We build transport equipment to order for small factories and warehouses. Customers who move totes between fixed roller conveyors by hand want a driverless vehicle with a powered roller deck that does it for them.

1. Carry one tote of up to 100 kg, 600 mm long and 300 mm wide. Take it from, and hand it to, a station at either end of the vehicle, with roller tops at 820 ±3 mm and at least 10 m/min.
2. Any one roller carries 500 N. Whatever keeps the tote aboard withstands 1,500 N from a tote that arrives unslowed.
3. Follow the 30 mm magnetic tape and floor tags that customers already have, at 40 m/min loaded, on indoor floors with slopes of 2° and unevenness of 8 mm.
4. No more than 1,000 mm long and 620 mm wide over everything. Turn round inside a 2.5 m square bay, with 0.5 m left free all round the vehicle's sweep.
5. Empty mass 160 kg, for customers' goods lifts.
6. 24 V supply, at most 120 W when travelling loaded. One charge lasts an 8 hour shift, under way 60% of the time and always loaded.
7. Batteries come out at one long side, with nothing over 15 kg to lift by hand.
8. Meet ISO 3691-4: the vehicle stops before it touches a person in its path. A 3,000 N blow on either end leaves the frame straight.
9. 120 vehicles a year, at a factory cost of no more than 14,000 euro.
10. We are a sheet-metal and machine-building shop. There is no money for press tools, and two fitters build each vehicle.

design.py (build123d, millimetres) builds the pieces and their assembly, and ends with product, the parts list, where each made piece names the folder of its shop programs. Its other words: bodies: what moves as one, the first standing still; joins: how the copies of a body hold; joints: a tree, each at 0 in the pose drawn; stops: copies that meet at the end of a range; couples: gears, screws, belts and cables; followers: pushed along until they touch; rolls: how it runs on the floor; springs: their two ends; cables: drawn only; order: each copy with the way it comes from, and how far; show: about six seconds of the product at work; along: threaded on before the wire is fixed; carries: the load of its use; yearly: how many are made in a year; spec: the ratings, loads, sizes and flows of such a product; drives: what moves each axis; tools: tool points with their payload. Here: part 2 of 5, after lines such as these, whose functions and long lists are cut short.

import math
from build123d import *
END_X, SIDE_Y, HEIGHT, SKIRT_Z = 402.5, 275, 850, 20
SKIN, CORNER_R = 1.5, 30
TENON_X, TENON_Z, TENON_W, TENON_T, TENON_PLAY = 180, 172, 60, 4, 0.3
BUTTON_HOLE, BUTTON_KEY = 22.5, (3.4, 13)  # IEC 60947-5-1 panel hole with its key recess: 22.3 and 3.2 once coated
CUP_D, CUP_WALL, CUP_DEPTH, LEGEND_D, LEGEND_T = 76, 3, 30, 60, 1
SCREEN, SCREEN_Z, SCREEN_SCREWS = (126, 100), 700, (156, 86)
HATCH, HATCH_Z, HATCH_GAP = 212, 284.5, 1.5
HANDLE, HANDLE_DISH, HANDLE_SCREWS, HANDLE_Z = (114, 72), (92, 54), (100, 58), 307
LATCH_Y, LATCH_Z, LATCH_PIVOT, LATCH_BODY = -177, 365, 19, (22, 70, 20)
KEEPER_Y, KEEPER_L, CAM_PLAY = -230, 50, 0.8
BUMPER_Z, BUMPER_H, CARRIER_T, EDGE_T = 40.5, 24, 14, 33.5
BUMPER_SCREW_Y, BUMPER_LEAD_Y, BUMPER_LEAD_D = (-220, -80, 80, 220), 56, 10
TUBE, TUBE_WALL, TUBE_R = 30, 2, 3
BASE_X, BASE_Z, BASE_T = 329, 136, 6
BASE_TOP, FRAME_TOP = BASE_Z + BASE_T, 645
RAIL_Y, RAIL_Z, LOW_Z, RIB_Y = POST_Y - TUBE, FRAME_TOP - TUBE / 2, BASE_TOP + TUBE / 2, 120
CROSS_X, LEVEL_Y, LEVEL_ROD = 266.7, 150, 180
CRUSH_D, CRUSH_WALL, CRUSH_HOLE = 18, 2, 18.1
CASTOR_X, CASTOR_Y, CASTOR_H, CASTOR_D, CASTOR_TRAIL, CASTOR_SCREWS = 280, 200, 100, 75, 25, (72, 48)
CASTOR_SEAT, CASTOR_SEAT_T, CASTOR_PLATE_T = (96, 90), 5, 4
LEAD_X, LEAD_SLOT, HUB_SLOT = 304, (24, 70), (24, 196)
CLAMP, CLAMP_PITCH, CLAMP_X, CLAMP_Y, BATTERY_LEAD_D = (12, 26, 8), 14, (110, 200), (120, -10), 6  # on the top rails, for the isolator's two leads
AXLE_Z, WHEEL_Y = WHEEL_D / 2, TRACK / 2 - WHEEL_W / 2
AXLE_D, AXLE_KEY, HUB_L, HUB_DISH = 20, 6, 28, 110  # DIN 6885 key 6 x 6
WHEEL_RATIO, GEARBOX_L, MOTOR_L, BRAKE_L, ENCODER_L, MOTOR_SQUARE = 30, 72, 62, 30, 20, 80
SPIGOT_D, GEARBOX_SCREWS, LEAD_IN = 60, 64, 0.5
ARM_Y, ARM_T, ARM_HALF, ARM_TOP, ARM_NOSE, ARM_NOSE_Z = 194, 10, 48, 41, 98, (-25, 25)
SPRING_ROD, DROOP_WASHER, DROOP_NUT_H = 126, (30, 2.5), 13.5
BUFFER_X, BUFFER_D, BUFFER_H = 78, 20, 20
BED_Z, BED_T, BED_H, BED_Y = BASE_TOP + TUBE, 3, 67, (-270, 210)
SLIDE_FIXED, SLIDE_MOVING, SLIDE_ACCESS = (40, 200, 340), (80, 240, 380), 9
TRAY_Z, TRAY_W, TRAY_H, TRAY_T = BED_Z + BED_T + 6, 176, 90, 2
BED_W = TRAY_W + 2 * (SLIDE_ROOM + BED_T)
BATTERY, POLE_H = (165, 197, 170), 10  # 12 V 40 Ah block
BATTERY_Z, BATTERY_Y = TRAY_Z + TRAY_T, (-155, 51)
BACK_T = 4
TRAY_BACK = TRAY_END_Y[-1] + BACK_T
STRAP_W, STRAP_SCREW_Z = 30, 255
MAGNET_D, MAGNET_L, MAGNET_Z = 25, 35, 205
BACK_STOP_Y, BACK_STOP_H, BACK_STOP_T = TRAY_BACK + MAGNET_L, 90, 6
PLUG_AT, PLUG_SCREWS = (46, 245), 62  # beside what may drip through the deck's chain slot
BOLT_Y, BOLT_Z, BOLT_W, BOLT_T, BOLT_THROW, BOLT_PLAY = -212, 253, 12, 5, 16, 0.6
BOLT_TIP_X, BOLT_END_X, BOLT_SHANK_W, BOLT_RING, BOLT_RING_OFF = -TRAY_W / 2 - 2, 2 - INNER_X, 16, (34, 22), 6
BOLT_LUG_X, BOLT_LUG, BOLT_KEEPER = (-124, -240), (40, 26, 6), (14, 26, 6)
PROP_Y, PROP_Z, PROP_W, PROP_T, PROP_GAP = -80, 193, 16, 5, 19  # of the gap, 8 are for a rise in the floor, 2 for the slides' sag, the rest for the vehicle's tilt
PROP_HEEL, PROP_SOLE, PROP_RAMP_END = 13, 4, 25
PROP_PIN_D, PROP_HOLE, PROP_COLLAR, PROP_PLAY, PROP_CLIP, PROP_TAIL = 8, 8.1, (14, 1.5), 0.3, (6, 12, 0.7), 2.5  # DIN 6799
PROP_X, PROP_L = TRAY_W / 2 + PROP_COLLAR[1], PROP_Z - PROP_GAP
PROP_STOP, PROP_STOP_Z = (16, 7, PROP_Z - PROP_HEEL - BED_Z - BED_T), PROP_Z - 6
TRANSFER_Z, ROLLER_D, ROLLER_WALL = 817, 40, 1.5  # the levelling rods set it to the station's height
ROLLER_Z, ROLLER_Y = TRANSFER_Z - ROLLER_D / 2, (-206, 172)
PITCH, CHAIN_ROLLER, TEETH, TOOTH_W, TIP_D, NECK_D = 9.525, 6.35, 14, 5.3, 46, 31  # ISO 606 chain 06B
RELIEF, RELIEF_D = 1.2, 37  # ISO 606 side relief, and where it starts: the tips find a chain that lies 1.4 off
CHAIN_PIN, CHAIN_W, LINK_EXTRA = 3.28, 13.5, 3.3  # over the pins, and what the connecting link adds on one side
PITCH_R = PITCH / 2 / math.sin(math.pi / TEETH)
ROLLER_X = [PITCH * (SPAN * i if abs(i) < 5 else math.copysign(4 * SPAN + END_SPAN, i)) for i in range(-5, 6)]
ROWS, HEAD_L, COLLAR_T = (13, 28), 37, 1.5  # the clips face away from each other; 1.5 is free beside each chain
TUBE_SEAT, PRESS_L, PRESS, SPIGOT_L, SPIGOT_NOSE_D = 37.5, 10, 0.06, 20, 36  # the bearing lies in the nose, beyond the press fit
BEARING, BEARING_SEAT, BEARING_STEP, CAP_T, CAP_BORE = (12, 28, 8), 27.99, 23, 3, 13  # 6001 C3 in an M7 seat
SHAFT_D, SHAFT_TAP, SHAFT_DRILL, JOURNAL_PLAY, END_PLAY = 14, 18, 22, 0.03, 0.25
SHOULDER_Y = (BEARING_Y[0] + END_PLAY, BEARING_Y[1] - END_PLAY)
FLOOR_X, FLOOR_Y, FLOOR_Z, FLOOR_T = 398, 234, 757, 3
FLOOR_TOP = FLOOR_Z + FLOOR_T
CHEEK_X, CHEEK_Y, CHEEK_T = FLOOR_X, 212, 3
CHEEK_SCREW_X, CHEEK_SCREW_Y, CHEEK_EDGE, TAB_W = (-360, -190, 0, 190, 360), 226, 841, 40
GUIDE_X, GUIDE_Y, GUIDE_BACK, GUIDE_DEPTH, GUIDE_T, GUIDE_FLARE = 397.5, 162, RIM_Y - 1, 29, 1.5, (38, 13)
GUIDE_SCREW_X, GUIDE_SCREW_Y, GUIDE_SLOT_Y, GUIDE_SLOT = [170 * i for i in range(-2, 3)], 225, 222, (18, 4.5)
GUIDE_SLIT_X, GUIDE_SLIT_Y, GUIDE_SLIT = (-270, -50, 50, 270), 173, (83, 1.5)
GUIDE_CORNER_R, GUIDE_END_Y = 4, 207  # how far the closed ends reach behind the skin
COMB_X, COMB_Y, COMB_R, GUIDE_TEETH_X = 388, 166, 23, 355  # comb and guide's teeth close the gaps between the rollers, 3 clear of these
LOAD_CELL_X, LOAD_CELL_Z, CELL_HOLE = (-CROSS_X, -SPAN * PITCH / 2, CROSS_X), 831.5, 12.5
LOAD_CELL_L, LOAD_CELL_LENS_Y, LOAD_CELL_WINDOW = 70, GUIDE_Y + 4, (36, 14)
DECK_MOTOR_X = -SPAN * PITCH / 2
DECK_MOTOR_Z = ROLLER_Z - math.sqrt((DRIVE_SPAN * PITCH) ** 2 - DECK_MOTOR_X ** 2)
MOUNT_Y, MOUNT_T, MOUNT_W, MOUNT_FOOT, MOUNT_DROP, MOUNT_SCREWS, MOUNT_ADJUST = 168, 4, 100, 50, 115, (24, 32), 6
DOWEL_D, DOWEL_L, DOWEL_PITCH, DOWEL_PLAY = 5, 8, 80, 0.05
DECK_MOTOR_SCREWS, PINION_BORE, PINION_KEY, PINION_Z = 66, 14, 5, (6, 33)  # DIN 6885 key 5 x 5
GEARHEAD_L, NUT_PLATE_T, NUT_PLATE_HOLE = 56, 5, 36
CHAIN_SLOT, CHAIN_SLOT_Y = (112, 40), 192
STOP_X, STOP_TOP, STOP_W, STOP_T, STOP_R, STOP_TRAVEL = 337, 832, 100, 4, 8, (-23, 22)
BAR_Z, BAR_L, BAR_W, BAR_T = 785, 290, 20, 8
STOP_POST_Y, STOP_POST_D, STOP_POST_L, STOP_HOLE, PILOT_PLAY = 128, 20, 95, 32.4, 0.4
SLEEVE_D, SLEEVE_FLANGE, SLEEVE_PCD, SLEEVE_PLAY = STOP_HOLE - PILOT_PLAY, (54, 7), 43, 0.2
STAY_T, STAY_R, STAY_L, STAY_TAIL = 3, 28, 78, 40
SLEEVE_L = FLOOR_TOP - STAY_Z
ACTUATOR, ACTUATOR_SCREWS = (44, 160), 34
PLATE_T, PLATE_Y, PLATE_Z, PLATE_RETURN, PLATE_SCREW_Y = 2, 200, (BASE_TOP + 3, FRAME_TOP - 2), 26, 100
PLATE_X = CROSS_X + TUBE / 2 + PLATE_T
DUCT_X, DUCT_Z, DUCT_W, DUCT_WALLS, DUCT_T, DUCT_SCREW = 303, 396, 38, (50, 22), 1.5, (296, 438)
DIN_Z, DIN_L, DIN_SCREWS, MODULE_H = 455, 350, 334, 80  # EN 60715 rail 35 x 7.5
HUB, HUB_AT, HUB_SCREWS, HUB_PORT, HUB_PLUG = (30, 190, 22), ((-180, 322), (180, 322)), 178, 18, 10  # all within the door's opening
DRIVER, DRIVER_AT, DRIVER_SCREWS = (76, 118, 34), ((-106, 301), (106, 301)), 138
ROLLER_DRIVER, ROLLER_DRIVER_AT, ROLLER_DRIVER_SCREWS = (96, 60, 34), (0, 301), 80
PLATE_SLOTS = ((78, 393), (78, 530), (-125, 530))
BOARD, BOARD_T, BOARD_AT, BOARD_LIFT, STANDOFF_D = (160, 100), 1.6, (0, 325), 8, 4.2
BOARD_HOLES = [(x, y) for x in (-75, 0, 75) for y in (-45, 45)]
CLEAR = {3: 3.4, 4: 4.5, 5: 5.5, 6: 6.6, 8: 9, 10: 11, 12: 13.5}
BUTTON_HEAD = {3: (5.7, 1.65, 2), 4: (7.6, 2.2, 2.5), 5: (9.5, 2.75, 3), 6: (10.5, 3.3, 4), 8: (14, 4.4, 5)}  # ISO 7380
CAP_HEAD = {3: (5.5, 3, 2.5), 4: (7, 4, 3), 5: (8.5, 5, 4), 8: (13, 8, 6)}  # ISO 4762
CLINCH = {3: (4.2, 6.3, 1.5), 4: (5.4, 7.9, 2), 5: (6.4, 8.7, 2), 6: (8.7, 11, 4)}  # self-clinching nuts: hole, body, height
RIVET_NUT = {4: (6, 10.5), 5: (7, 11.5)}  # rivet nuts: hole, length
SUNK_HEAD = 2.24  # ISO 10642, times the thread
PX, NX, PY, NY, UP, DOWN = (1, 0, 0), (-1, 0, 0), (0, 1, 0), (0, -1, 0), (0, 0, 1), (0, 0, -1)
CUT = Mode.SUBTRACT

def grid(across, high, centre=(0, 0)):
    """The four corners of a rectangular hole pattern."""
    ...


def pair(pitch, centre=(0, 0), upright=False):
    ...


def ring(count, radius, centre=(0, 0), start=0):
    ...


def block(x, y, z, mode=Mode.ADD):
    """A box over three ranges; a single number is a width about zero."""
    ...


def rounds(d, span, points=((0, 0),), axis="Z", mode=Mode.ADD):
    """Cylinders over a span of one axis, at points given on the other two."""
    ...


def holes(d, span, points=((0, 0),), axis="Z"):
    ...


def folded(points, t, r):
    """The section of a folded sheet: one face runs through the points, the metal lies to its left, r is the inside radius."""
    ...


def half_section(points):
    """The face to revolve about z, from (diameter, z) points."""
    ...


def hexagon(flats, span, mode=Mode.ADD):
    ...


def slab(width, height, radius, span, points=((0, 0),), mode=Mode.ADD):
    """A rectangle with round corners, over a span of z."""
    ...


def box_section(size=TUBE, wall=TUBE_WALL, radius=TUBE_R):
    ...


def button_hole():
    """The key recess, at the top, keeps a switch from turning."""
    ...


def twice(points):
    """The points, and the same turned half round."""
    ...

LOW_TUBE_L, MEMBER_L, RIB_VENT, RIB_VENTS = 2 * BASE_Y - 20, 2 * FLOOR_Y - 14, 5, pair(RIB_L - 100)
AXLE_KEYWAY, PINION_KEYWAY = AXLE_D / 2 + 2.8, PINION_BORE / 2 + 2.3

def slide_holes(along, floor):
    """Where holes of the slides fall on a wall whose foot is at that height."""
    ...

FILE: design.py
def end_wall(width, low, high, corner):
    """A wall that stands in a channel and clears its bends; z runs along the drawer."""
    with BuildSketch() as wall:
        with Locations((0, low)):
            Rectangle(width, high - low, align=(Align.CENTER, Align.MIN))
        fillet(wall.vertices(), corner)
    return wall.sketch


def make_back_stop():
    with BuildPart() as stop:
        extrude(end_wall(BED_W - 2 * BED_T, BED_Z + BED_T, BED_Z + BED_T + BACK_STOP_H, BED_T), amount=BACK_STOP_T)
        holes(CLEAR[6], (0, BACK_STOP_T), [(0, MAGNET_Z)])
        holes(CLEAR[4], (0, BACK_STOP_T), pair(PLUG_SCREWS, PLUG_AT))
    return stop.part


def make_battery_tray():
    half = TRAY_W / 2
    with BuildPart() as tray:
        section = folded([(-half, TRAY_H), (-half, 0), (half, 0), (half, TRAY_H)], TRAY_T, TRAY_T)
        extrude(Plane.XZ.offset(SIDE_Y - TRAY_T) * section, amount=SIDE_Y - TRAY_T + TRAY_BACK + 6, dir=PY)
        holes(CLINCH[5][0], (-half, half), [(y, STRAP_SCREW_Z - TRAY_Z) for y in BATTERY_Y], "X")
        holes(CLINCH[4][0], (-half, half), slide_holes(SLIDE_MOVING, TRAY_Z), "X")
        holes(PROP_HOLE, (-half, half), [(PROP_Y, PROP_Z - TRAY_Z)], "X")
    return tray.part


def make_tray_end():
    with BuildPart() as wall:
        extrude(end_wall(TRAY_W - 2 * TRAY_T, BATTERY_Z, TRAY_Z + TRAY_H, TRAY_T), amount=TRAY_T)
    return wall.part


def make_tray_back():  # it carries the socket, and shuts against the magnet
    with BuildPart() as wall:
        extrude(end_wall(TRAY_W - 2 * TRAY_T, BATTERY_Z, TRAY_Z + TRAY_H, TRAY_T), amount=BACK_T)
        holes(4, (0, BACK_T), pair(PLUG_SCREWS, PLUG_AT))
    return wall.part


def make_battery_strap():
    half, foot = TRAY_W / 2, STRAP_SCREW_Z - 14 - BATTERY_Z - BATTERY[2]
    with BuildPart() as strap:
        section = folded([(-half, foot), (-half, 0), (half, 0), (half, foot)], TRAY_T, TRAY_T)
        extrude(Plane.XZ * section, amount=STRAP_W / 2, both=True)
        with BuildSketch(Plane.YZ):
            with Locations((0, foot + 14)):
                SlotOverall(10, CLEAR[5], rotation=90)
        extrude(amount=TRAY_W, both=True, mode=CUT)
    return strap.part


BOLT_SCREW_X = BOLT_LUG_X[1] + BOLT_LUG[2] + BOLT_THROW + CAP_HEAD[4][0] / 2


def make_drawer_bolt():
    """Stands before the keeper and locks the drawer. It is drawn by its ring, behind the front door: that door blocks it when shut,
    and can't be shut on a drawn bolt"""
    outside, inside = BOLT_RING
    ring_x, shoulder = BOLT_END_X + outside / 2, BOLT_LUG_X[1]
    with BuildPart() as bolt:
        with BuildSketch() as outline:
            with Locations((shoulder, 0)):
                Rectangle(BOLT_TIP_X - shoulder, BOLT_W, align=(Align.MIN, Align.CENTER))
                Rectangle(shoulder - ring_x, BOLT_SHANK_W, align=(Align.MAX, Align.CENTER))
            chamfer(outline.vertices().group_by(Axis.X)[-1], 2)
            with Locations((ring_x, BOLT_RING_OFF)):
                Circle(outside / 2)
                Circle(inside / 2, mode=CUT)
        extrude(amount=BOLT_T)
        holes(4, (0, BOLT_T), [(BOLT_SCREW_X, 0)])
    return bolt.part


def make_bolt_lug():
    """Stands on the base plate and guides the bolt; y = 0 is the bolt's underside"""
    foot, head, t = BOLT_LUG
    low, high = BASE_TOP - BOLT_Z, BOLT_T + 9
    with BuildPart() as lug:
        with BuildSketch() as outline:
            Polygon((-foot / 2, low), (foot / 2, low), (head / 2, high), (-head / 2, high), align=None)
            fillet(outline.vertices().group_by(Axis.Y)[-1], 5)
            with Locations((0, BOLT_T / 2)):
                Rectangle(BOLT_W + BOLT_PLAY, BOLT_T + BOLT_PLAY, mode=CUT)
        extrude(amount=t)
    return lug.part


def make_bolt_keeper():  # welded to the tray's wall
    reach, high, t = BOLT_KEEPER
    with BuildPart() as keeper:
        with BuildSketch() as outline:
            Rectangle(reach, high, align=(Align.MAX, Align.CENTER))
            fillet(outline.vertices().group_by(Axis.X)[0], 3)
        extrude(amount=-t)
    return keeper.part


def make_drawer_prop():
    """Lies under a slide, drops by its weight as the drawer comes out, and is folded up by the hatch's sill (12 N) as the drawer goes in.

    It stands on its heel, past centre, so that a load presses it against its stop. The origin is its pin, x runs to the foot
    """
    half = PROP_W / 2
    with BuildPart() as prop:
        with BuildSketch() as outline:
            with BuildLine():
                Polyline((0, -half), (PROP_RAMP_END, -half), (PROP_L - PROP_RAMP_END, -PROP_HEEL), (PROP_L, -PROP_HEEL),
                         (PROP_L, PROP_SOLE - PROP_HEEL), (PROP_L - PROP_SOLE, half), (0, half))
                ThreePointArc((0, half), (-half, 0), (0, -half))
            make_face()
            fillet(outline.vertices().filter_by_position(Axis.X, PROP_L - PROP_SOLE, PROP_L), 2)
            Circle((PROP_PIN_D + PROP_PLAY) / 2, mode=CUT)
        extrude(amount=PROP_T / 2, both=True)
    return prop.part


PROP_GRIP = PROP_COLLAR[1] + PROP_T + PROP_PLAY
PROP_GROOVE = (PROP_GRIP, PROP_GRIP + PROP_CLIP[2] + 0.1)
PROP_PIN_L = PROP_GRIP + PROP_TAIL
PROP_PIN_FOOT = [(PROP_PIN_D - 1, -TRAY_T), (PROP_PIN_D, 0.5 - TRAY_T), (PROP_PIN_D, 0), (PROP_COLLAR[0], 0)]
PROP_PIN_SHANK = [PROP_COLLAR, (PROP_PIN_D, PROP_COLLAR[1]), (PROP_PIN_D, PROP_PIN_L - 0.5), (PROP_PIN_D - 1, PROP_PIN_L)]


def make_prop_pin():  # plug-welded from inside the tray; its collar keeps the prop off the wall
    with BuildPart() as pin:
        revolve(half_section([(0, -TRAY_T), *PROP_PIN_FOOT, *PROP_PIN_SHANK, (0, PROP_PIN_L)]), Axis.Z)
        holes(PROP_PIN_D, PROP_GROOVE)
        rounds(PROP_CLIP[0], PROP_GROOVE)
    return pin.part


def make_prop_stop():  # on the tray's wall it stops the dropped prop; on the bed's floor it is the rest that lifts the folded one over the sill
    length, width, t = PROP_STOP
    with BuildPart() as stop:
        slab(length, width, 1, (0, t))
    return stop.part


def make_battery_hatch():
    with BuildPart() as hatch:
        with BuildSketch():
            RectangleRounded(HATCH - 2 * HATCH_GAP, HATCH - 2 * HATCH_GAP, 1)
            with Locations((0, HANDLE_Z - HATCH_Z)):
                RectangleRounded(HANDLE_DISH[0] + 0.6, HANDLE_DISH[1] + 0.6, 6, mode=CUT)
                with Locations(*grid(*HANDLE_SCREWS)):
                    Circle(CLINCH[3][0] / 2, mode=CUT)
        extrude(amount=TRAY_T)
    return hatch.part


# ================================================================ roller deck
STOP_POSTS = pair(2 * STOP_POST_Y, (-STOP_X, 0), upright=True)
SLEEVE_SCREWS = ring(3, SLEEVE_PCD / 2)
ACTUATOR_HOLES = grid(ACTUATOR_SCREWS, ACTUATOR_SCREWS, (-STOP_X, 0))
CHEEK_SCREWS = [(x, CHEEK_SCREW_Y) for x in CHEEK_SCREW_X]
MOUNT_HOLES, MOUNT_DOWELS = (pair(pitch, (0, -MOUNT_SCREWS[1])) for pitch in (MOUNT_SCREWS[0], DOWEL_PITCH))
FLOOR_DOWELS = [(DECK_MOTOR_X + x, MOUNT_Y + y) for x, y in MOUNT_DOWELS]
LEVEL_AT = grid(2 * CROSS_X, 2 * LEVEL_Y)


def make_deck_floor():
    with BuildPart() as floor:
        with BuildSketch():
            RectangleRounded(2 * FLOOR_X, 2 * FLOOR_Y, 2)
            with Locations(*twice([*STOP_POSTS, (-STOP_X, 0)])):
                Circle(STOP_HOLE / 2, mode=CUT)
            with Locations((DECK_MOTOR_X, CHAIN_SLOT_Y)):
                RectangleRounded(*CHAIN_SLOT, 5, mode=CUT)
        extrude(amount=FLOOR_T)
        holes(CLEAR[12], (0, FLOOR_T), LEVEL_AT)
        holes(CLEAR[5], (0, FLOOR_T), twice(CHEEK_SCREWS))
        holes(CLEAR[4], (0, FLOOR_T), twice(ACTUATOR_HOLES))
        holes(CLEAR[6], (0, FLOOR_T), [(DECK_MOTOR_X + x, MOUNT_Y + y) for x, y in MOUNT_HOLES])
        holes(DOWEL_D + DOWEL_PLAY, (0, FLOOR_T), FLOOR_DOWELS)
    return floor.part


def make_deck_cross_member():
    with BuildPart() as member:
        extrude(Plane.XZ * box_section(), amount=MEMBER_L / 2, both=True)
        holes(CRUSH_HOLE, (-TUBE / 2, TUBE / 2), pair(2 * LEVEL_Y, upright=True))
    return member.part


def make_sleeve_stay():
    """Welded under the cross member, in line with the floor's hole: between them they hold a stop's sleeve against tilting"""
    with BuildPart() as stay:
        with BuildSketch() as outline:
            with BuildLine():
                Polyline((0, -STAY_R), (STAY_L, -STAY_TAIL), (STAY_L, 0), (0, STAY_R))
                ThreePointArc((0, STAY_R), (-STAY_R, 0), (0, -STAY_R))
            make_face()
            fillet(outline.vertices().group_by(Axis.X)[-1], 3)
            Circle(STOP_HOLE / 2, mode=CUT)
        extrude(amount=STAY_T / 2, both=True)
        holes(3, (-STAY_T / 2, STAY_T / 2), SLEEVE_SCREWS)
    return stay.part


CHEEK_TOP, GUIDE_SCREWS = HEIGHT - GUIDE_T, [(x, GUIDE_SCREW_Y) for x in GUIDE_SCREW_X]


def make_chain_side_plate():
    """It carries the roller shafts, and the guide on five tabs; between these a spanner reaches each shaft's screw from above."""
    with BuildPart() as plate:
        section = folded([(CHEEK_Y, CHEEK_EDGE), (CHEEK_Y, FLOOR_TOP), (FLOOR_Y, FLOOR_TOP)], CHEEK_T, CHEEK_T)
        extrude(Plane.YZ * section, amount=CHEEK_X, both=True)
        tab = folded([(FLOOR_Y, CHEEK_TOP), (CHEEK_Y, CHEEK_TOP), (CHEEK_Y, CHEEK_EDGE)], CHEEK_T, CHEEK_T)
        extrude([Plane.YZ.offset(x) * tab for x in GUIDE_SCREW_X], amount=TAB_W / 2, both=True)
        holes(8.4, (CHEEK_Y, CHEEK_Y + CHEEK_T), [(x, ROLLER_Z) for x in ROLLER_X], "Y")
        holes(CLINCH[5][0], (FLOOR_TOP, FLOOR_TOP + CHEEK_T), CHEEK_SCREWS)
        holes(CLINCH[4][0], (CHEEK_TOP - CHEEK_T, CHEEK_TOP), GUIDE_SCREWS)
    return plate.part


def make_sensor_side_plate():
    with BuildPart() as plate:
        add(make_chain_side_plate())
        holes(CELL_HOLE, (CHEEK_Y, CHEEK_Y + CHEEK_T), [(x, LOAD_CELL_Z) for x in LOAD_CELL_X], "Y")
    return plate.part


def make_chain_guide():
    """A top with one long flange, two flared ones and two that close its ends. z = 0 is its top.

    It guides the load and roofs the chains. Its teeth close the upper half of the gaps between the rollers, the chain comb the lower.
    """
    t, bend, relief = GUIDE_T, 2 * GUIDE_T, 0.75
    knee, end = GUIDE_X - GUIDE_FLARE[0], GUIDE_X - bend
    half = [Vector(knee, GUIDE_Y + bend), Vector(end, GUIDE_Y + GUIDE_FLARE[1] + t), Vector(end, GUIDE_END_Y)]
    roots = [*[Vector(-p.X, p.Y) for p in reversed(half)], *half]
    back = [(end, GUIDE_END_Y + t), (GUIDE_X, GUIDE_END_Y + t), (GUIDE_X, GUIDE_BACK)]
    with BuildPart() as guide:
        with BuildSketch() as top:
            Polygon(*roots[1:-1], *back, *[(-x, y) for x, y in reversed(back)], align=None)
            fillet(top.vertices().group_by(Axis.Y)[-1], GUIDE_CORNER_R)
            with Locations(*[(x, GUIDE_SLOT_Y) for x in GUIDE_SCREW_X]):
                SlotOverall(*GUIDE_SLOT, rotation=90, mode=CUT)
        extrude(amount=-t)
        flange = folded([(0, 0), (-bend, 0), (-bend, -GUIDE_DEPTH)], t, t)
        for a, b in zip(roots, roots[1:]):  # the gaps between the flanges
            way = (b - a).normalized()
            across = Plane(a + way * relief, x_dir=(-way.Y, way.X, 0), z_dir=way)
            extrude(across * flange, amount=(b - a).length - 2 * relief, dir=way)
        with BuildSketch(Plane.XZ.offset(-GUIDE_Y)):  # the teeth
            with Locations((0, ROLLER_Z - HEIGHT)):
                Rectangle(2 * GUIDE_TEETH_X, HEIGHT - GUIDE_DEPTH + 1 - ROLLER_Z, align=(Align.CENTER, Align.MIN))
            with Locations(*[(x, ROLLER_Z - HEIGHT) for x in ROLLER_X]):
                Circle(COMB_R, mode=CUT)
        extrude(amount=-GUIDE_T)
    return guide.part


def make_sensor_guide():
    with BuildPart() as guide:
        add(make_chain_guide())
        with BuildSketch():
            with Locations(*[(x, GUIDE_SLIT_Y) for x in GUIDE_SLIT_X]):
                SlotOverall(*GUIDE_SLIT)
        extrude(amount=-GUIDE_T, mode=CUT)
        with BuildSketch(Plane.XZ.offset(-GUIDE_Y)):
            with Locations(*[(x, LOAD_CELL_Z - HEIGHT) for x in LOAD_CELL_X]):
                SlotOverall(*LOAD_CELL_WINDOW)
        extrude(amount=-GUIDE_T, mode=CUT)
    return guide.part


def make_chain_comb():
    """Stands on the deck floor and keeps fingers from the chains; the rollers drop into its notches. y = 0 is its foot."""
    axis = ROLLER_Z - FLOOR_TOP
    with BuildPart() as comb:
        with BuildSketch():
            Rectangle(2 * COMB_X, axis - 1, align=(Align.CENTER, Align.MIN))
            with Locations(*[(x, axis) for x in ROLLER_X]):
                Circle(COMB_R, mode=CUT)
        extrude(amount=GUIDE_T)
    return comb.part


TUBE_L = ROLLER_Y[1] - ROLLER_Y[0]
TUBE_MOUTH = [(TUBE_SEAT + 0.8, 0), (TUBE_SEAT, 0.7), (TUBE_SEAT, PRESS_L + 1), (ROLLER_D - 2 * ROLLER_WALL, PRESS_L + 2)]


def make_roller_tube():
    with BuildPart() as tube:
        revolve(half_section([(ROLLER_D, TUBE_L), (ROLLER_D, 0), *TUBE_MOUTH, *[(d, TUBE_L - z) for d, z in reversed(TUBE_MOUTH)]]), Axis.Z)
    return tube.part


SPIGOT_OUTSIDE = [(SPIGOT_NOSE_D - 1, -SPIGOT_L), (SPIGOT_NOSE_D, 0.5 - SPIGOT_L), (SPIGOT_NOSE_D, -PRESS_L - 2), (TUBE_SEAT + PRESS, -PRESS_L),
                  (TUBE_SEAT + PRESS, 0), (ROLLER_D, 0)]
BEARING_POCKET = [(BEARING_STEP, BEARING[2] - SPIGOT_L), (BEARING_SEAT, BEARING[2] - SPIGOT_L), (BEARING_SEAT, 0.5 - SPIGOT_L), (BEARING_SEAT + 1, -SPIGOT_L)]


def make_roller_cap():
    with BuildPart() as cap:
        revolve(half_section([*SPIGOT_OUTSIDE, (ROLLER_D, CAP_T - 0.5), (ROLLER_D - 1, CAP_T), (CAP_BORE, CAP_T), (CAP_BORE, 0),
                              (BEARING_STEP, 0), *BEARING_POCKET]), Axis.Z)
    return cap.part


SEAT_R, SEAT_ANGLE = 3.25, 125  # ISO 606 roller seat
TOOTH_FLANK = 2.9


def tooth_gap():
    """One gap on the x axis, from its root outward: root, end of the roller seat, end of the flank beyond the tips."""
    half = math.radians(SEAT_ANGLE / 2)
    seat_end = Vector(PITCH_R - SEAT_R * math.cos(half), SEAT_R * math.sin(half))
    return Vector(PITCH_R - SEAT_R, 0), seat_end, seat_end + Vector(math.sin(half), math.cos(half)) * 2 * TOOTH_FLANK


def tooth_gaps():
    root, seat_end, flank_end = tooth_gap()
    with BuildSketch() as gap:
        with BuildLine():
            Polyline(seat_end, flank_end, (flank_end.X, -flank_end.Y), (seat_end.X, -seat_end.Y))
            ThreePointArc((seat_end.X, -seat_end.Y), root, seat_end)
        make_face()
    return [Rot(0, 0, 360 * i / TEETH) * gap.face() for i in range(TEETH)]


def rim_sides():
    """The four sides of the two rims, each from the neck, over the start of its relief, to the tip."""
    section = ((NECK_D, TOOTH_W / 2), (RELIEF_D, TOOTH_W / 2), (TIP_D, TOOTH_W / 2 - RELIEF))
    return [[(d, row + side * off) for d, off in section] for row in ROWS for side in (-1, 1)]


def tooth_rows():
    """The outline of the two rims, with the necks beside them."""
    return [point for i, side in enumerate(rim_sides()) for point in (side[::-1] if i % 2 else side)]


def cut_teeth():
    for row in ROWS:
        extrude([Pos(0, 0, row) * gap for gap in tooth_gaps()], amount=TOOTH_W / 2, both=True, mode=CUT)


def make_roller_sprocket():
    """Twin sprocket and bearing housing in one; z = 0 is the tube's end."""
    with BuildPart() as sprocket:
        revolve(half_section([*SPIGOT_OUTSIDE, (ROLLER_D, COLLAR_T), (NECK_D, COLLAR_T), *tooth_rows(), (NECK_D, HEAD_L - 0.5),
                              (NECK_D - 1, HEAD_L), (BEARING_STEP, HEAD_L), *BEARING_POCKET]), Axis.Z)
        cut_teeth()
    return sprocket.part


def make_motor_sprocket():
    low, high = PINION_Z
    with BuildPart() as sprocket:
        revolve(half_section([(PINION_BORE + 1, low), (NECK_D, low), *tooth_rows(), (NECK_D, high), (PINION_BORE, high), (PINION_BORE, low + 0.5)]), Axis.Z)
        cut_teeth()
        block((0, PINION_KEYWAY), PINION_KEY, PINION_Z, CUT)
    return sprocket.part


def journal(end, shoulder):
    """One end of the roller shaft, from its face to the bearing's shoulder."""
    inward, d = math.copysign(1, shoulder - end), BEARING[0] - JOURNAL_PLAY
    return [(d - 1, end), (d, end + 0.5 * inward), (d, shoulder), (SHAFT_D, shoulder)]


def make_roller_shaft():
    with BuildPart() as shaft:
        revolve(half_section([(0, -CHEEK_Y), *journal(-CHEEK_Y, SHOULDER_Y[0]), *reversed(journal(CHEEK_Y, SHOULDER_Y[1])), (0, CHEEK_Y)]), Axis.Z)
        for side in (-1, 1):
            holes(8, (side * CHEEK_Y, side * (CHEEK_Y - SHAFT_TAP)))
            holes(6.8, (side * CHEEK_Y, side * (CHEEK_Y - SHAFT_DRILL)))
    return shaft.part


def make_motor_mount():  # two dowels square it to the rollers, and the slots tension the two drive chains
    axis = DECK_MOTOR_Z - FLOOR_Z
    with BuildPart() as mount:
        section = folded([(0, -MOUNT_DROP), (0, 0), (-MOUNT_FOOT, 0)], MOUNT_T, MOUNT_T)
        extrude(Plane.YZ * section, amount=MOUNT_W / 2, both=True)
        holes(CLINCH[6][0], (-MOUNT_T, 0), MOUNT_HOLES)
        holes(DOWEL_D, (-MOUNT_T, 0), MOUNT_DOWELS)
        with BuildSketch(Plane.XZ):
            with Locations((0, axis)):
                SlotCenterToCenter(MOUNT_ADJUST, 34.4, rotation=90)
                with Locations(*grid(DECK_MOTOR_SCREWS, DECK_MOTOR_SCREWS)):
                    SlotCenterToCenter(MOUNT_ADJUST, CLEAR[5], rotation=90)
        extrude(amount=MOUNT_T, mode=CUT)
    return mount.part

def make_motor_nut_plate():  # lets the motor be slackened and set from its own side
    with BuildPart() as plate:
        slab(MOTOR_SQUARE, MOTOR_SQUARE, 5, (0, NUT_PLATE_T))
        holes(NUT_PLATE_HOLE, (0, NUT_PLATE_T))
        holes(5, (0, NUT_PLATE_T), grid(DECK_MOTOR_SCREWS, DECK_MOTOR_SCREWS))
    return plate.part


POST_SCREWS = pair(2 * STOP_POST_Y, upright=True)


def make_stop_bar():  # joins the two posts and the actuator's rod
    with BuildPart() as bar:
        slab(BAR_W, BAR_L, 4, (0, BAR_T))
        block((-BAR_W / 2, STOP_T - BAR_W / 2), STOP_W + TENON_PLAY, (0, BAR_T), CUT)
        for d, points in ((6, POST_SCREWS), (5, [(0, 0)])):
            with Locations(*[(x, y, BAR_T) for x, y in points]):
                CounterSinkHole(CLEAR[d] / 2, d * SUNK_HEAD / 2, counter_sink_angle=90)
    return bar.part


def make_stop_plate():
    """Welded into the notch of the bar, 4.5 from the end roller; it yields at 95 N m. y = 0 is its foot."""
    with BuildPart() as plate:
        with BuildSketch() as outline:
            Rectangle(STOP_W, STOP_TOP - BAR_Z, align=(Align.CENTER, Align.MIN))
            fillet(outline.vertices().group_by(Axis.Y)[-1], STOP_R)
        extrude(amount=STOP_T)
    return plate.part


POST_OUTSIDE = [(STOP_POST_D - 2, -STOP_POST_L), (STOP_POST_D, 1 - STOP_POST_L), (STOP_POST_D, -0.5), (STOP_POST_D - 1, 0)]
STOP_POST_TAP, STOP_POST_DRILL = 15, 19


def make_stop_post():
    with BuildPart() as post:
        revolve(half_section([(0, -STOP_POST_L), *POST_OUTSIDE, (0, 0)]), Axis.Z)
        holes(6, (-STOP_POST_TAP, 0))
        holes(5, (-STOP_POST_DRILL, 0))
    return post.part


SLEEVE_BORE = STOP_POST_D + SLEEVE_PLAY
SLEEVE_OUTSIDE = [(SLEEVE_FLANGE[0], -SLEEVE_FLANGE[1]), (SLEEVE_FLANGE[0], 0), (SLEEVE_D, 0), (SLEEVE_D, SLEEVE_L - 0.5), (SLEEVE_D - 1, SLEEVE_L)]
SLEEVE_INSIDE = [(SLEEVE_BORE + 1, SLEEVE_L), (SLEEVE_BORE, SLEEVE_L - 0.5), (SLEEVE_BORE, -SLEEVE_FLANGE[1])]


def make_stop_sleeve():  # goes up through the stay and the deck floor; its screws only keep it from dropping
    with BuildPart() as sleeve:
        revolve(half_section([*SLEEVE_OUTSIDE, *SLEEVE_INSIDE]), Axis.Z)
        holes(CLEAR[3], (-SLEEVE_FLANGE[1], 0), SLEEVE_SCREWS)
    return sleeve.part


# ================================================================ electrical plates
# A plate is drawn as seen through its door: x to the right, y the height above the floor, z out of its face.
PLATE_SCREWS = [p for z in (LOW_Z, RAIL_Z) for p in pair(2 * PLATE_SCREW_Y, (0, z))]
HUB_HOLES = [p for at in HUB_AT for p in pair(HUB_SCREWS, at, upright=True)]
DIN_HOLES = pair(DIN_SCREWS, (0, DIN_Z))
PLATE_NUTS = [*HUB_HOLES, *DIN_HOLES]
DRIVER_HOLES = [*[p for at in DRIVER_AT for p in pair(DRIVER_SCREWS, at, upright=True)], *pair(ROLLER_DRIVER_SCREWS, ROLLER_DRIVER_AT, upright=True)]
STANDOFFS = [(BOARD_AT[0] + x, BOARD_AT[1] + y) for x, y in BOARD_HOLES]
DUCT_HOLE = (DUCT_SCREW[1], DUCT_SCREW[0] - PLATE_X)


def electrical_plate():
    with BuildPart() as plate:
        top = PLATE_RETURN - PLATE_T
        section = folded([(-PLATE_Y, top), (-PLATE_Y, -PLATE_T), (PLATE_Y, -PLATE_T), (PLATE_Y, top)], PLATE_T, PLATE_T)
        extrude(Plane.XZ.offset(-PLATE_Z[0]) * section, amount=PLATE_Z[1] - PLATE_Z[0], dir=PY)
        holes(CLEAR[5], (-PLATE_T, 0), PLATE_SCREWS)
        holes(CLINCH[4][0], (-PLATE_T, 0), PLATE_NUTS)
        holes(CLINCH[4][0], (-PLATE_Y, PLATE_Y), [DUCT_HOLE], "X")
    return plate.part


def make_control_plate():
    with BuildPart() as plate:
        add(electrical_plate())
        holes(STANDOFF_D, (-PLATE_T, 0), STANDOFFS)
    return plate.part


def make_power_plate():
    with BuildPart() as plate:
        add(electrical_plate())
        holes(CLINCH[4][0], (-PLATE_T, 0), DRIVER_HOLES)
        with BuildSketch():
            with Locations(*PLATE_SLOTS):
                SlotOverall(LEAD_SLOT[1], LEAD_SLOT[0])
        extrude(amount=-PLATE_T, mode=CUT)
    return plate.part


def make_cable_duct():
    with BuildPart() as duct:
        section = folded([(0, DUCT_WALLS[0]), (0, 0), (DUCT_W, 0), (DUCT_W, DUCT_WALLS[1])], DUCT_T, DUCT_T)
        extrude(Plane.YZ * section, amount=DUCT_X, both=True)
        holes(CLEAR[4], (0, DUCT_T), pair(2 * DUCT_SCREW[0], (0, DUCT_SCREW[1] - DUCT_Z)), "Y")
    return duct.part


def make_control_board():
    with BuildPart() as board:
        with BuildSketch():
            Rectangle(*BOARD)
            with Locations(*BOARD_HOLES):
                Circle(3.2 / 2, mode=CUT)
        extrude(amount=BOARD_T)
    return board.part


# ================================================================ bought: fasteners and standard parts
def make_button_screw(d, length):
    across, high, key = BUTTON_HEAD[d]
    with BuildPart() as screw:
        with BuildSketch(Plane.XZ):
            with BuildLine():
                Polyline((0.22 * across, high), (0, high), (0, -length), (d / 2, -length), (d / 2, 0), (across / 2, 0), (across / 2, 0.15 * high))
                RadiusArc((across / 2, 0.15 * high), (0.22 * across, high), -0.6 * across)
            make_face()
        revolve(axis=Axis.Z)
        hexagon(key, (0.4 * high, high), CUT)
    return screw.part


def make_cap_screw(d, length):
    across, high, key = CAP_HEAD[d]
    with BuildPart() as screw:
        revolve(half_section([(0, -length), (d, -length), (d, 0), (across, 0), (across, high), (0, high)]), Axis.Z)
        hexagon(key, (high / 2, high), CUT)
    return screw.part


def make_hex_screw(d, length, flats, high):
    with BuildPart() as screw:
        hexagon(flats, (0, high))
        rounds(d, (-length, 0))
    return screw.part


def make_sunk_screw(d, length):
    across = d * SUNK_HEAD
    with BuildPart() as screw:
        revolve(half_section([(0, -length), (d, -length), (d, (d - across) / 2), (across, 0), (0, 0)]), Axis.Z)
        hexagon(BUTTON_HEAD[d][2], (-0.4 * d, 0), CUT)
    return screw.part


def make_nut(d, flats, high):
    with BuildPart() as nut:
        hexagon(flats, (0, high))
        holes(d, (0, high))
    return nut.part


def make_castor_nut():
    with BuildPart() as nut:
        hexagon(13, (0, 6.8))
        revolve(half_section([(0, 6.8), (12.2, 6.8), (10.4, 9.2), (0, 9.2)]), Axis.Z)
        holes(8, (0, 9.2))
    return nut.part


def make_droop_nut():
    """A nylon-insert nut with its washer captive."""
    across, t = DROOP_WASHER
    with BuildPart() as nut:
        rounds(across, (0, t))
        hexagon(16, (t, t + 8.4))
        rounds(14, (t + 8.4, DROOP_NUT_H))
        holes(10, (0, DROOP_NUT_H))
    return nut.part


def make_ring(bore, outside, thick):
    """A washer, a bearing's ring or a standoff."""
    with BuildPart() as part:
        rounds(outside, (0, thick))
        holes(bore, (0, thick))
    return part.part


def make_clinch_nut(d):
    hole, body, high = CLINCH[d]
    with BuildPart() as nut:
        revolve(half_section([(d, -0.9), (hole, -0.9), (hole, 0), (body, 0), (body, high), (d, high)]), Axis.Z)
    return nut.part


def make_rivet_nut(d):
    hole, length = RIVET_NUT[d]
    with BuildPart() as nut:
        revolve(half_section([(d, 0), (hole, 0), (hole, 0.5 - length), (hole - 1, -length), (d, -length)]), Axis.Z)
    return nut.part


def make_threaded_rod(d, length):
    with BuildPart() as rod:
        rounds(d, (-length, 0))
    return rod.part


def make_clip(groove, outside, thick):
    with BuildPart() as clip:
        rounds(outside, (0, thick))
        holes(groove, (0, thick))
        block((0, outside), 0.87 * groove, (0, thick), CUT)
    return clip.part


def make_dowel():
    with BuildPart() as dowel:
        rounds(DOWEL_D, (0, DOWEL_L))
        chamfer(dowel.edges().filter_by(GeomType.CIRCLE), LEAD_IN)
    return dowel.part


def make_lead_clamp():
    """A twin saddle: one screw presses both leads against a rail."""
    length, width, high = CLAMP
    with BuildPart() as clamp:
        slab(length, width, 2, (0, high))
        with BuildSketch(Plane.YZ):
            with Locations(*pair(CLAMP_PITCH)):
                SlotOverall(2 * BATTERY_LEAD_D, BATTERY_LEAD_D, rotation=90)
        extrude(amount=length, both=True, mode=CUT)
        holes(CLEAR[4], (0, high))
    return clamp.part


def make_hinge_pin():
    with BuildPart() as pin:
        revolve(half_section([(0, -10), (5, -10), (5, -4), (6, -4), (6, 0), (10, 0), (10, 4.5), (0, 4.5)]), Axis.Z)
        hexagon(3, (2, 4.5), CUT)
    return pin.part


def make_key(size, shaft, span):
    """A parallel key where it lies in a shaft along z."""
    with BuildPart() as key:
        with BuildSketch(Plane.YZ.offset(shaft / 2 - 0.6 * size)):
            with Locations((0, sum(span) / 2)):
                SlotOverall(span[1] - span[0], size, rotation=90)
        extrude(amount=size)
    return key.part


def make_grommet(slot):
    width, length = slot
    with BuildPart() as grommet:
        for grow, span in ((0, (-BASE_T, 0)), (6, (0, 2))):
            with BuildSketch(Plane.XY.offset(span[0])):
                SlotOverall(length + grow, width + grow, rotation=90)
                SlotOverall(length - 4, width - 4, rotation=90, mode=CUT)
            extrude(amount=span[1] - span[0])
    return grommet.part


def make_bumper_grommet():
    with BuildPart() as grommet:
        revolve(half_section([(5, 2), (14, 2), (14, 0), (BUMPER_LEAD_D, 0), (BUMPER_LEAD_D, -12), (5, -12)]), Axis.Z)
    return grommet.part


def make_buffer():
    with BuildPart() as buffer:
        rounds(BUFFER_D, (0, BUFFER_H))
        rounds(6, (-10, 0))
    return buffer.part


def make_chain(span, lean=0):
    """A loop of 06B over two equal sprockets, the second one span pitches off and lean degrees below the x axis.

    The clip of its connecting link lies toward +z.
    """
    way = Vector(1, 0).rotate(Axis.Z, -lean)
    seats = [Vector(PITCH_R, 0).rotate(Axis.Z, 360 * i / TEETH) for i in range(TEETH)]
    first = max(range(TEETH), key=lambda i: (round(way.cross(seats[i]).Z, 6), -i))
    wrap = [seats[(first + i) % TEETH] for i in range(TEETH // 2)]
    half = [*wrap, *[-wrap[0] + way * PITCH * i for i in range(span)]]
    pins = [*half, *[way * PITCH * span - p for p in half]]
    links = [Location((a + b) / 2, (0, 0, math.degrees(math.atan2((b - a).Y, (b - a).X)))) for a, b in zip(pins, [*pins[1:], pins[0]])]
    joint = TEETH // 2 + 4
    with BuildPart() as chain:
        rounds(CHAIN_ROLLER, (-2.9, 2.9), [(p.X, p.Y) for p in pins])
        for places, low, high in ((links[::2], 2.9, 4.2), (links[1::2], 4.2, 5.3)):
            with BuildSketch(Plane.XY.offset(low), Plane.XY.offset(-high)):
                with Locations(*places):
                    SlotCenterToCenter(PITCH, 8.2)
            extrude(amount=high - low, dir=UP)
        rounds(CHAIN_PIN, (-CHAIN_W / 2, CHAIN_W / 2), [(p.X, p.Y) for p in pins])
        rounds(CHAIN_PIN, (0, CHAIN_W / 2 + LINK_EXTRA), [(p.X, p.Y) for p in pins[joint:joint + 2]])
        with BuildSketch(Plane.XY.offset(CHAIN_W / 2 + 1)):
            with Locations(links[joint]):
                SlotCenterToCenter(PITCH, 7)
        extrude(amount=0.8)
    return chain.part


# ================================================================ bought: castors and motors
def make_castor_plate():
    with BuildPart() as plate:
        slab(94, 68, 8, (-CASTOR_PLATE_T, 0))
        holes(CLEAR[8], (-CASTOR_PLATE_T, 0), grid(*CASTOR_SCREWS))
        revolve(half_section([(0, 0), (60, 0), (60, -9), (20, -9), (20, -15.2), (32, -15.2), (32, -18), (0, -18)]), Axis.Z)
    return plate.part


CASTOR_AXLE = (CASTOR_TRAIL, CASTOR_D / 2 - CASTOR_H)


def make_castor_fork():
    x, z = CASTOR_AXLE
    with BuildPart() as fork:
        rounds(60, (-15.1, -9.05))
        holes(20.1, (-15.1, -9.05))
        with BuildSketch(Plane.XZ.offset(17), Plane.XZ.offset(-20)):
            Polygon((-22, -14), (x - 11, z - 6), (x + 7, z - 10), (x + 13, z + 2), (22, -14), align=None)
        extrude(amount=3)
        rounds(10, (-17, 17), [CASTOR_AXLE], "Y")
        rounds(15, (20, 24), [CASTOR_AXLE], "Y")
        rounds(15, (-24, -20), [CASTOR_AXLE], "Y")
    return fork.part


def make_castor_wheel():
    with BuildPart() as wheel:
        revolve(half_section([(10.1, -16.8), (22, -16.8), (26, -10), (52, -10), (56, -15), (CASTOR_D - 6, -15), (CASTOR_D, -9), (CASTOR_D, 9),
                              (CASTOR_D - 6, 15), (56, 15), (52, 10), (26, 10), (22, 16.8), (10.1, 16.8)]), Axis.Z)
    return wheel.part


# The wheel's gearmotor: z = 0 is the gearbox's flange, the output points to +z.
AXLE_SEAT = (WHEEL_Y - ARM_Y, WHEEL_Y - ARM_Y + HUB_L - 0.5)
AXLE_KEY_SPAN = (AXLE_SEAT[0] + 3, AXLE_SEAT[0] + 25)
MOTOR_BACK = -GEARBOX_L - MOTOR_L
BRAKE_BACK = MOTOR_BACK - BRAKE_L


def make_wheel_gearbox():
    with BuildPart() as case:
        slab(MOTOR_SQUARE, MOTOR_SQUARE, 6, (-16, 0))
        rounds(78, (12 - GEARBOX_L, -16))
        slab(MOTOR_SQUARE, MOTOR_SQUARE, 6, (-GEARBOX_L, 12 - GEARBOX_L))
        revolve(half_section([(0, 0), (SPIGOT_D - 0.03, 0), (SPIGOT_D - 0.03, 4.5), (SPIGOT_D - 1, 5), (0, 5)]), Axis.Z)
        holes(25.06, (-30, 5))
        holes(62, (8 - GEARBOX_L, -30))
        holes(14.1, (-GEARBOX_L, -30))
        holes(6, (-14, 0), grid(GEARBOX_SCREWS, GEARBOX_SCREWS))
    return case.part


def make_wheel_axle():
    """The gearbox's output shaft on its planet carrier."""
    with BuildPart() as axle:
        revolve(half_section([(0, -36), (15, -36), (15, 8.2 - GEARBOX_L), (60, 8.2 - GEARBOX_L), (60, -30.1), (25, -30.1), (25, AXLE_SEAT[0]),
                              (AXLE_D - 0.02, AXLE_SEAT[0]), (AXLE_D - 0.02, AXLE_SEAT[1] - 1), (AXLE_D - 2, AXLE_SEAT[1]), (0, AXLE_SEAT[1])]), Axis.Z)
        add(make_key(AXLE_KEY, AXLE_D, AXLE_KEY_SPAN), mode=CUT)
        holes(8, (AXLE_SEAT[1] - 19, AXLE_SEAT[1]))
    return axle.part


def make_wheel_stator():
    with BuildPart() as stator:
        slab(MOTOR_SQUARE, MOTOR_SQUARE, 12, (MOTOR_BACK, -GEARBOX_L))
        holes(44, (MOTOR_BACK + 9, -GEARBOX_L - 9))
        holes(14.06, (MOTOR_BACK, -GEARBOX_L))
        rounds(16, (-MOTOR_SQUARE / 2 - 10, -MOTOR_SQUARE / 2), [(0, MOTOR_BACK + 20)], "X")
    return stator.part


def make_wheel_rotor():
    with BuildPart() as rotor:
        rounds(14, (BRAKE_BACK, -38))
        rounds(43, (MOTOR_BACK + 9.1, -GEARBOX_L - 9.1))
        rounds(8, (BRAKE_BACK - 14, BRAKE_BACK))
    return rotor.part


def make_wheel_brake():
    with BuildPart() as brake:
        revolve(half_section([(15, MOTOR_BACK), (70, MOTOR_BACK), (70, MOTOR_BACK - 4), (58, MOTOR_BACK - 4), (58, MOTOR_BACK - 8),
                              (66, MOTOR_BACK - 8), (66, BRAKE_BACK), (15, BRAKE_BACK)]), Axis.Z)
    return brake.part


def make_wheel_encoder():
    with BuildPart() as encoder:
        rounds(46, (BRAKE_BACK - ENCODER_L, BRAKE_BACK))
        holes(15, (BRAKE_BACK - 16, BRAKE_BACK))
    return encoder.part


# The deck's gearmotor: z = 0 is its flange.
PINION_SEAT = (ROLLER_Y[1] + PINION_Z[0] - MOUNT_Y + MOUNT_T, ROLLER_Y[1] + PINION_Z[1] - MOUNT_Y + MOUNT_T - 0.5)
PINION_KEY_SPAN = (PINION_SEAT[0] + 3, PINION_SEAT[0] + 23)
DECK_MOTOR_L, DECK_BRAKE_L = 112, 32


def make_deck_motor():
    with BuildPart() as motor:
        slab(MOTOR_SQUARE, MOTOR_SQUARE, 5, (-GEARHEAD_L, 0))
        rounds(76, (-DECK_MOTOR_L, -GEARHEAD_L))
        rounds(34, (0, 3.5))
        holes(18.06, (-20, 3.5))
        holes(40.2, (-30.2, -20))
        holes(CLEAR[5], (-GEARHEAD_L, 0), grid(DECK_MOTOR_SCREWS, DECK_MOTOR_SCREWS))
    return motor.part


def make_deck_brake():
    with BuildPart() as brake:
        rounds(60, (-DECK_MOTOR_L - DECK_BRAKE_L, -DECK_MOTOR_L))
        chamfer(brake.edges().sort_by(Axis.Z)[0], 2)
    return brake.part


def make_deck_motor_shaft():
    with BuildPart() as shaft:
        revolve(half_section([(0, -30.1), (40, -30.1), (40, -20.1), (18, -20.1), (18, PINION_SEAT[0]), (PINION_BORE - 0.02, PINION_SEAT[0]),
                              (PINION_BORE - 0.02, PINION_SEAT[1] - 0.5), (PINION_BORE - 1, PINION_SEAT[1]), (0, PINION_SEAT[1])]), Axis.Z)
        add(make_key(PINION_KEY, PINION_BORE, PINION_KEY_SPAN), mode=CUT)
        holes(5, (PINION_SEAT[1] - 12.5, PINION_SEAT[1]))
    return shaft.part


# The stop's actuator: z = 0 is its flange, under the deck floor.
PISTON_Z = (-42, -32)


def make_stop_actuator():
    with BuildPart() as actuator:
        slab(ACTUATOR[0], ACTUATOR[0], 4, (-85, 0))
        rounds(ACTUATOR[0] - 6, (-ACTUATOR[1], -85))
        rounds(STOP_HOLE - PILOT_PLAY, (0, 2))
        holes(STOP_POST_D + 0.1, (PISTON_Z[1], 2))
        block(26.2, 26.2, (PISTON_Z[0] + STOP_TRAVEL[0], PISTON_Z[1] + STOP_TRAVEL[1]), CUT)
        holes(4, (-10, 0), grid(ACTUATOR_SCREWS, ACTUATOR_SCREWS))
    return actuator.part


def make_actuator_rod():  # its end floats 1 each way, so that the posts take all side load; drawn as one piece
    top = BAR_Z - FLOOR_Z
    with BuildPart() as rod:
        block(26, 26, PISTON_Z)
        rounds(STOP_POST_D, (PISTON_Z[1], top))
        holes(5, (top - STOP_POST_TAP, top))
    return rod.part


# ================================================================ bought: fittings on the shell; z = 0 is the face they sit on, but x = 0 for the safety edge
def make_safety_edge():
    with BuildPart() as edge:
        block((-EDGE_T, 0), 2 * SIDE_Y, BUMPER_H)
        fillet(edge.edges().filter_by(Axis.Y).group_by(Axis.X)[0].sort_by(Axis.Z)[-1], 6)
        fillet(edge.edges().filter_by(Axis.Y).group_by(Axis.X)[0].sort_by(Axis.Z)[0], 2.5)
        rims = [e for cap in edge.faces().filter_by(Axis.Y) for e in cap.edges() if e.center().X < -1]
        fillet(rims, 1.5)
        holes(5, (-11, 0), [(y, 0) for y in BUMPER_SCREW_Y], "X")
    return edge.part


def key_lug():
    """On the stem of a switch or socket; it lies in the key recess of the panel hole."""
    block(BUTTON_KEY[0] - 0.4, (10, BUTTON_KEY[1] - 0.4), (0.2 - SKIN, 0))


def make_stop_button():
    """The emergency stop's collar and stem."""
    with BuildPart() as button:
        revolve(half_section([(0, 19), (24, 19), (24, 14), (30, 14), (30, LEGEND_T), (22, LEGEND_T), (22, -16), (0, -16)]), Axis.Z)
        key_lug()
    return button.part


def make_stop_legend():
    """The yellow disc under the emergency stop's collar."""
    with BuildPart() as legend:
        with BuildSketch():
            Circle(LEGEND_D / 2)
            add(button_hole(), mode=CUT)
        extrude(amount=LEGEND_T)
    return legend.part


def make_contact_block(width, high, deep):
    """Latches on the stem of a button or switch, behind the panel nut."""
    with BuildPart() as contacts:
        slab(width, high, 3, (-deep, -10))
        holes(22.1, (-16, -10))
    return contacts.part


def make_stop_mushroom():
    with BuildPart() as head:
        revolve(half_section([(0, 19), (36, 19), (36, 25), (40, 26), (40, 38), (14, 38), (13, 37), (0, 37)]), Axis.Z)
        fillet(head.edges().filter_by(GeomType.CIRCLE).group_by(Axis.Z)[-1].sort_by(SortBy.RADIUS)[-1], 3)
    return head.part


def make_start_button():
    with BuildPart() as button:
        revolve(half_section([(0, 1), (23, 1), (23, 2.5), (24, 2.5), (27, 0.8), (27, 0), (22, 0), (22, -16), (18, -16), (18, -34), (0, -34)]), Axis.Z)
        key_lug()
    return button.part


def make_release_button():
    """Only its key frees it, and it springs back when let go; drawn with the key out"""
    with BuildPart() as button:
        add(make_start_button())
        rounds(20, (1, 2.2))
        holes(13, (1.7, 2.2))
        block(1.8, 8, (-14, 2.2), CUT)
    return button.part


def make_charge_socket():
    with BuildPart() as socket:
        revolve(half_section([(0, 6), (27, 6), (29, 5), (29, 3), (34, 3), (34, 0), (22, 0), (22, -16), (20, -16), (20, -34), (0, -34)]), Axis.Z)
        block(14, (12, 19), (0, 6))  # the cap's hinge
        key_lug()
    return socket.part


def make_start_cap():
    with BuildPart() as cap:
        rounds(17.5, (1, 2.8))
    return cap.part


def make_isolator():
    """Stem and yellow dial plate."""
    with BuildPart() as switch:
        revolve(half_section([(0, 9), (66, 9), (66, 0), (22, 0), (22, -16), (0, -16)]), Axis.Z)
        key_lug()
    return switch.part


def make_isolator_knob():
    with BuildPart() as knob:
        revolve(half_section([(0, 9), (62, 9), (62, 15), (55, 15), (53, 12), (0, 12)]), Axis.Z)
        with BuildSketch(Plane.XY.offset(12)):
            Polygon((-4.5, -33), (4.5, -33), (7, 0), (5, 24), (-5, 24), (-7, 0), align=None)
        extrude(amount=24)
        fillet(knob.faces().sort_by(Axis.Z)[-1].edges().sort_by(Axis.Y)[-1], 14)
        holes(5, (33, 36))
    return knob.part


SCREEN_FRAME, SCREEN_GLASS, SCREEN_DEPTH = (118, 65), (96, 54), 26  # 4.3 inch


def make_touchscreen():
    with BuildPart() as case:
        slab(SCREEN_SCREWS[0] + 12, SCREEN[1] + 6, 5, (-8, 0))
        slab(SCREEN[0], SCREEN[1] - 10, 4, (-SCREEN_DEPTH, -8))
        block(*SCREEN_FRAME, (-6, 0), CUT)
        holes(3, (-8, 0), grid(*SCREEN_SCREWS))
    return case.part


def make_screen_frame():
    with BuildPart() as frame:
        block(*SCREEN_FRAME, (-6, -2))
        block(*SCREEN_GLASS, (-4, 0), CUT)
    return frame.part


def make_screen_glass():
    with BuildPart() as glass:
        block(*SCREEN_GLASS, (-4, -2.2))
    return glass.part


HANDLE_T, BAIL_PIVOT = 2.5, (19, -2.5)


def make_handle_dish():
    y, z = BAIL_PIVOT
    with BuildPart() as dish:
        slab(*HANDLE, 5, (0, HANDLE_T))
        slab(*HANDLE_DISH, 6, (-14, 0))
        block(88, (-25, 12), (-12.5, HANDLE_T), CUT)
        for side in (-1, 1):
            block((side * 32, side * 44), (12, y + 5.1), (-9, HANDLE_T), CUT)
            rounds(4, (side * 31, side * 45), [BAIL_PIVOT], "X")
        with Locations(*[(x, y, HANDLE_T) for x, y in grid(*HANDLE_SCREWS)]):
            CounterSinkHole(CLEAR[3] / 2, 3 * SUNK_HEAD / 2, counter_sink_angle=90)
    return dish.part


def make_handle_bail():
    y, z = BAIL_PIVOT
    with BuildPart() as bail:
        with BuildSketch(Plane.XY.offset(z - 5)):
            with Locations((0, -24)):
                Rectangle(86.6, y + 24, align=(Align.CENTER, Align.MIN))
            with BuildLine():
                Polyline((-37, -18), (-37, y), (37, y), (37, -18))
                ThreePointArc((37, -18), (0, -14.5), (-37, -18))
            make_face(mode=CUT)
        extrude(amount=10)
        for side in (-1, 1):
            rounds(10, (side * 32.3, side * 43.3), [BAIL_PIVOT], "X")
        holes(4.1, (-44, 44), [BAIL_PIVOT], "X")
    return bail.part


LATCH_SCREWS = [(0, -24), (0, -2)]
CAM_Z = -SKIN - TUBE - CAM_PLAY


def make_latch_body():
    with BuildPart() as body:
        with BuildSketch():
            SlotOverall(92, 29, rotation=90)
        extrude(amount=5)
        chamfer(body.faces().sort_by(Axis.Z)[-1].edges(), 1.5)
        with BuildSketch(Plane.XY.offset(5)):
            with Locations((0, -24)):
                SlotOverall(34, 19, rotation=90)
            Rectangle(20, 34, mode=CUT)
        extrude(amount=4)
        holes(11, (8.4, 9), [(0, -27)])
        block(1.2, (-30, -24), (6, 9), CUT)
        slab(*LATCH_BODY[:2], 5, (-LATCH_BODY[2], 0))
        holes(12.1, (-LATCH_BODY[2], 5), [(0, LATCH_PIVOT)])
        holes(16.2, (-12.1, -7.9), [(0, LATCH_PIVOT)])
        holes(4, (-LATCH_BODY[2], 10 - LATCH_BODY[2]), LATCH_SCREWS)
    return body.part


def make_latch_lever():
    """The origin is its spindle."""
    with BuildPart() as lever:
        with BuildSketch(Plane.XY.offset(5.1)):
            Circle(9.5)
            Rectangle(19, 33.5, align=(Align.CENTER, Align.MAX))
        extrude(amount=3.9)
        rounds(12, (CAM_Z, 5.1))
        rounds(16, (-12, -8))
        block(8, 8, (CAM_Z - 2.8, CAM_Z))
        holes(5, (CAM_Z - 2.8, CAM_Z + 9))
    return lever.part


def make_latch_clamp():
    depth = LATCH_BODY[2] + 1
    with BuildPart() as clamp:
        block(LATCH_BODY[0] + 8, (-32, 6), (-depth - 2, -SKIN))
        block(LATCH_BODY[0] + 3, (-32, 6), (-depth, -SKIN), CUT)
        holes(CLEAR[4], (-depth - 2, -depth), LATCH_SCREWS)
    return clamp.part


def make_latch_cam():
    with BuildPart() as cam:
        with BuildSketch(Plane.XY.offset(CAM_Z - 3)):
            with Locations((22, 0)):
                SlotOverall(64, 20)
            Rectangle(8.1, 8.1, mode=CUT)
        extrude(amount=3)
    return cam.part
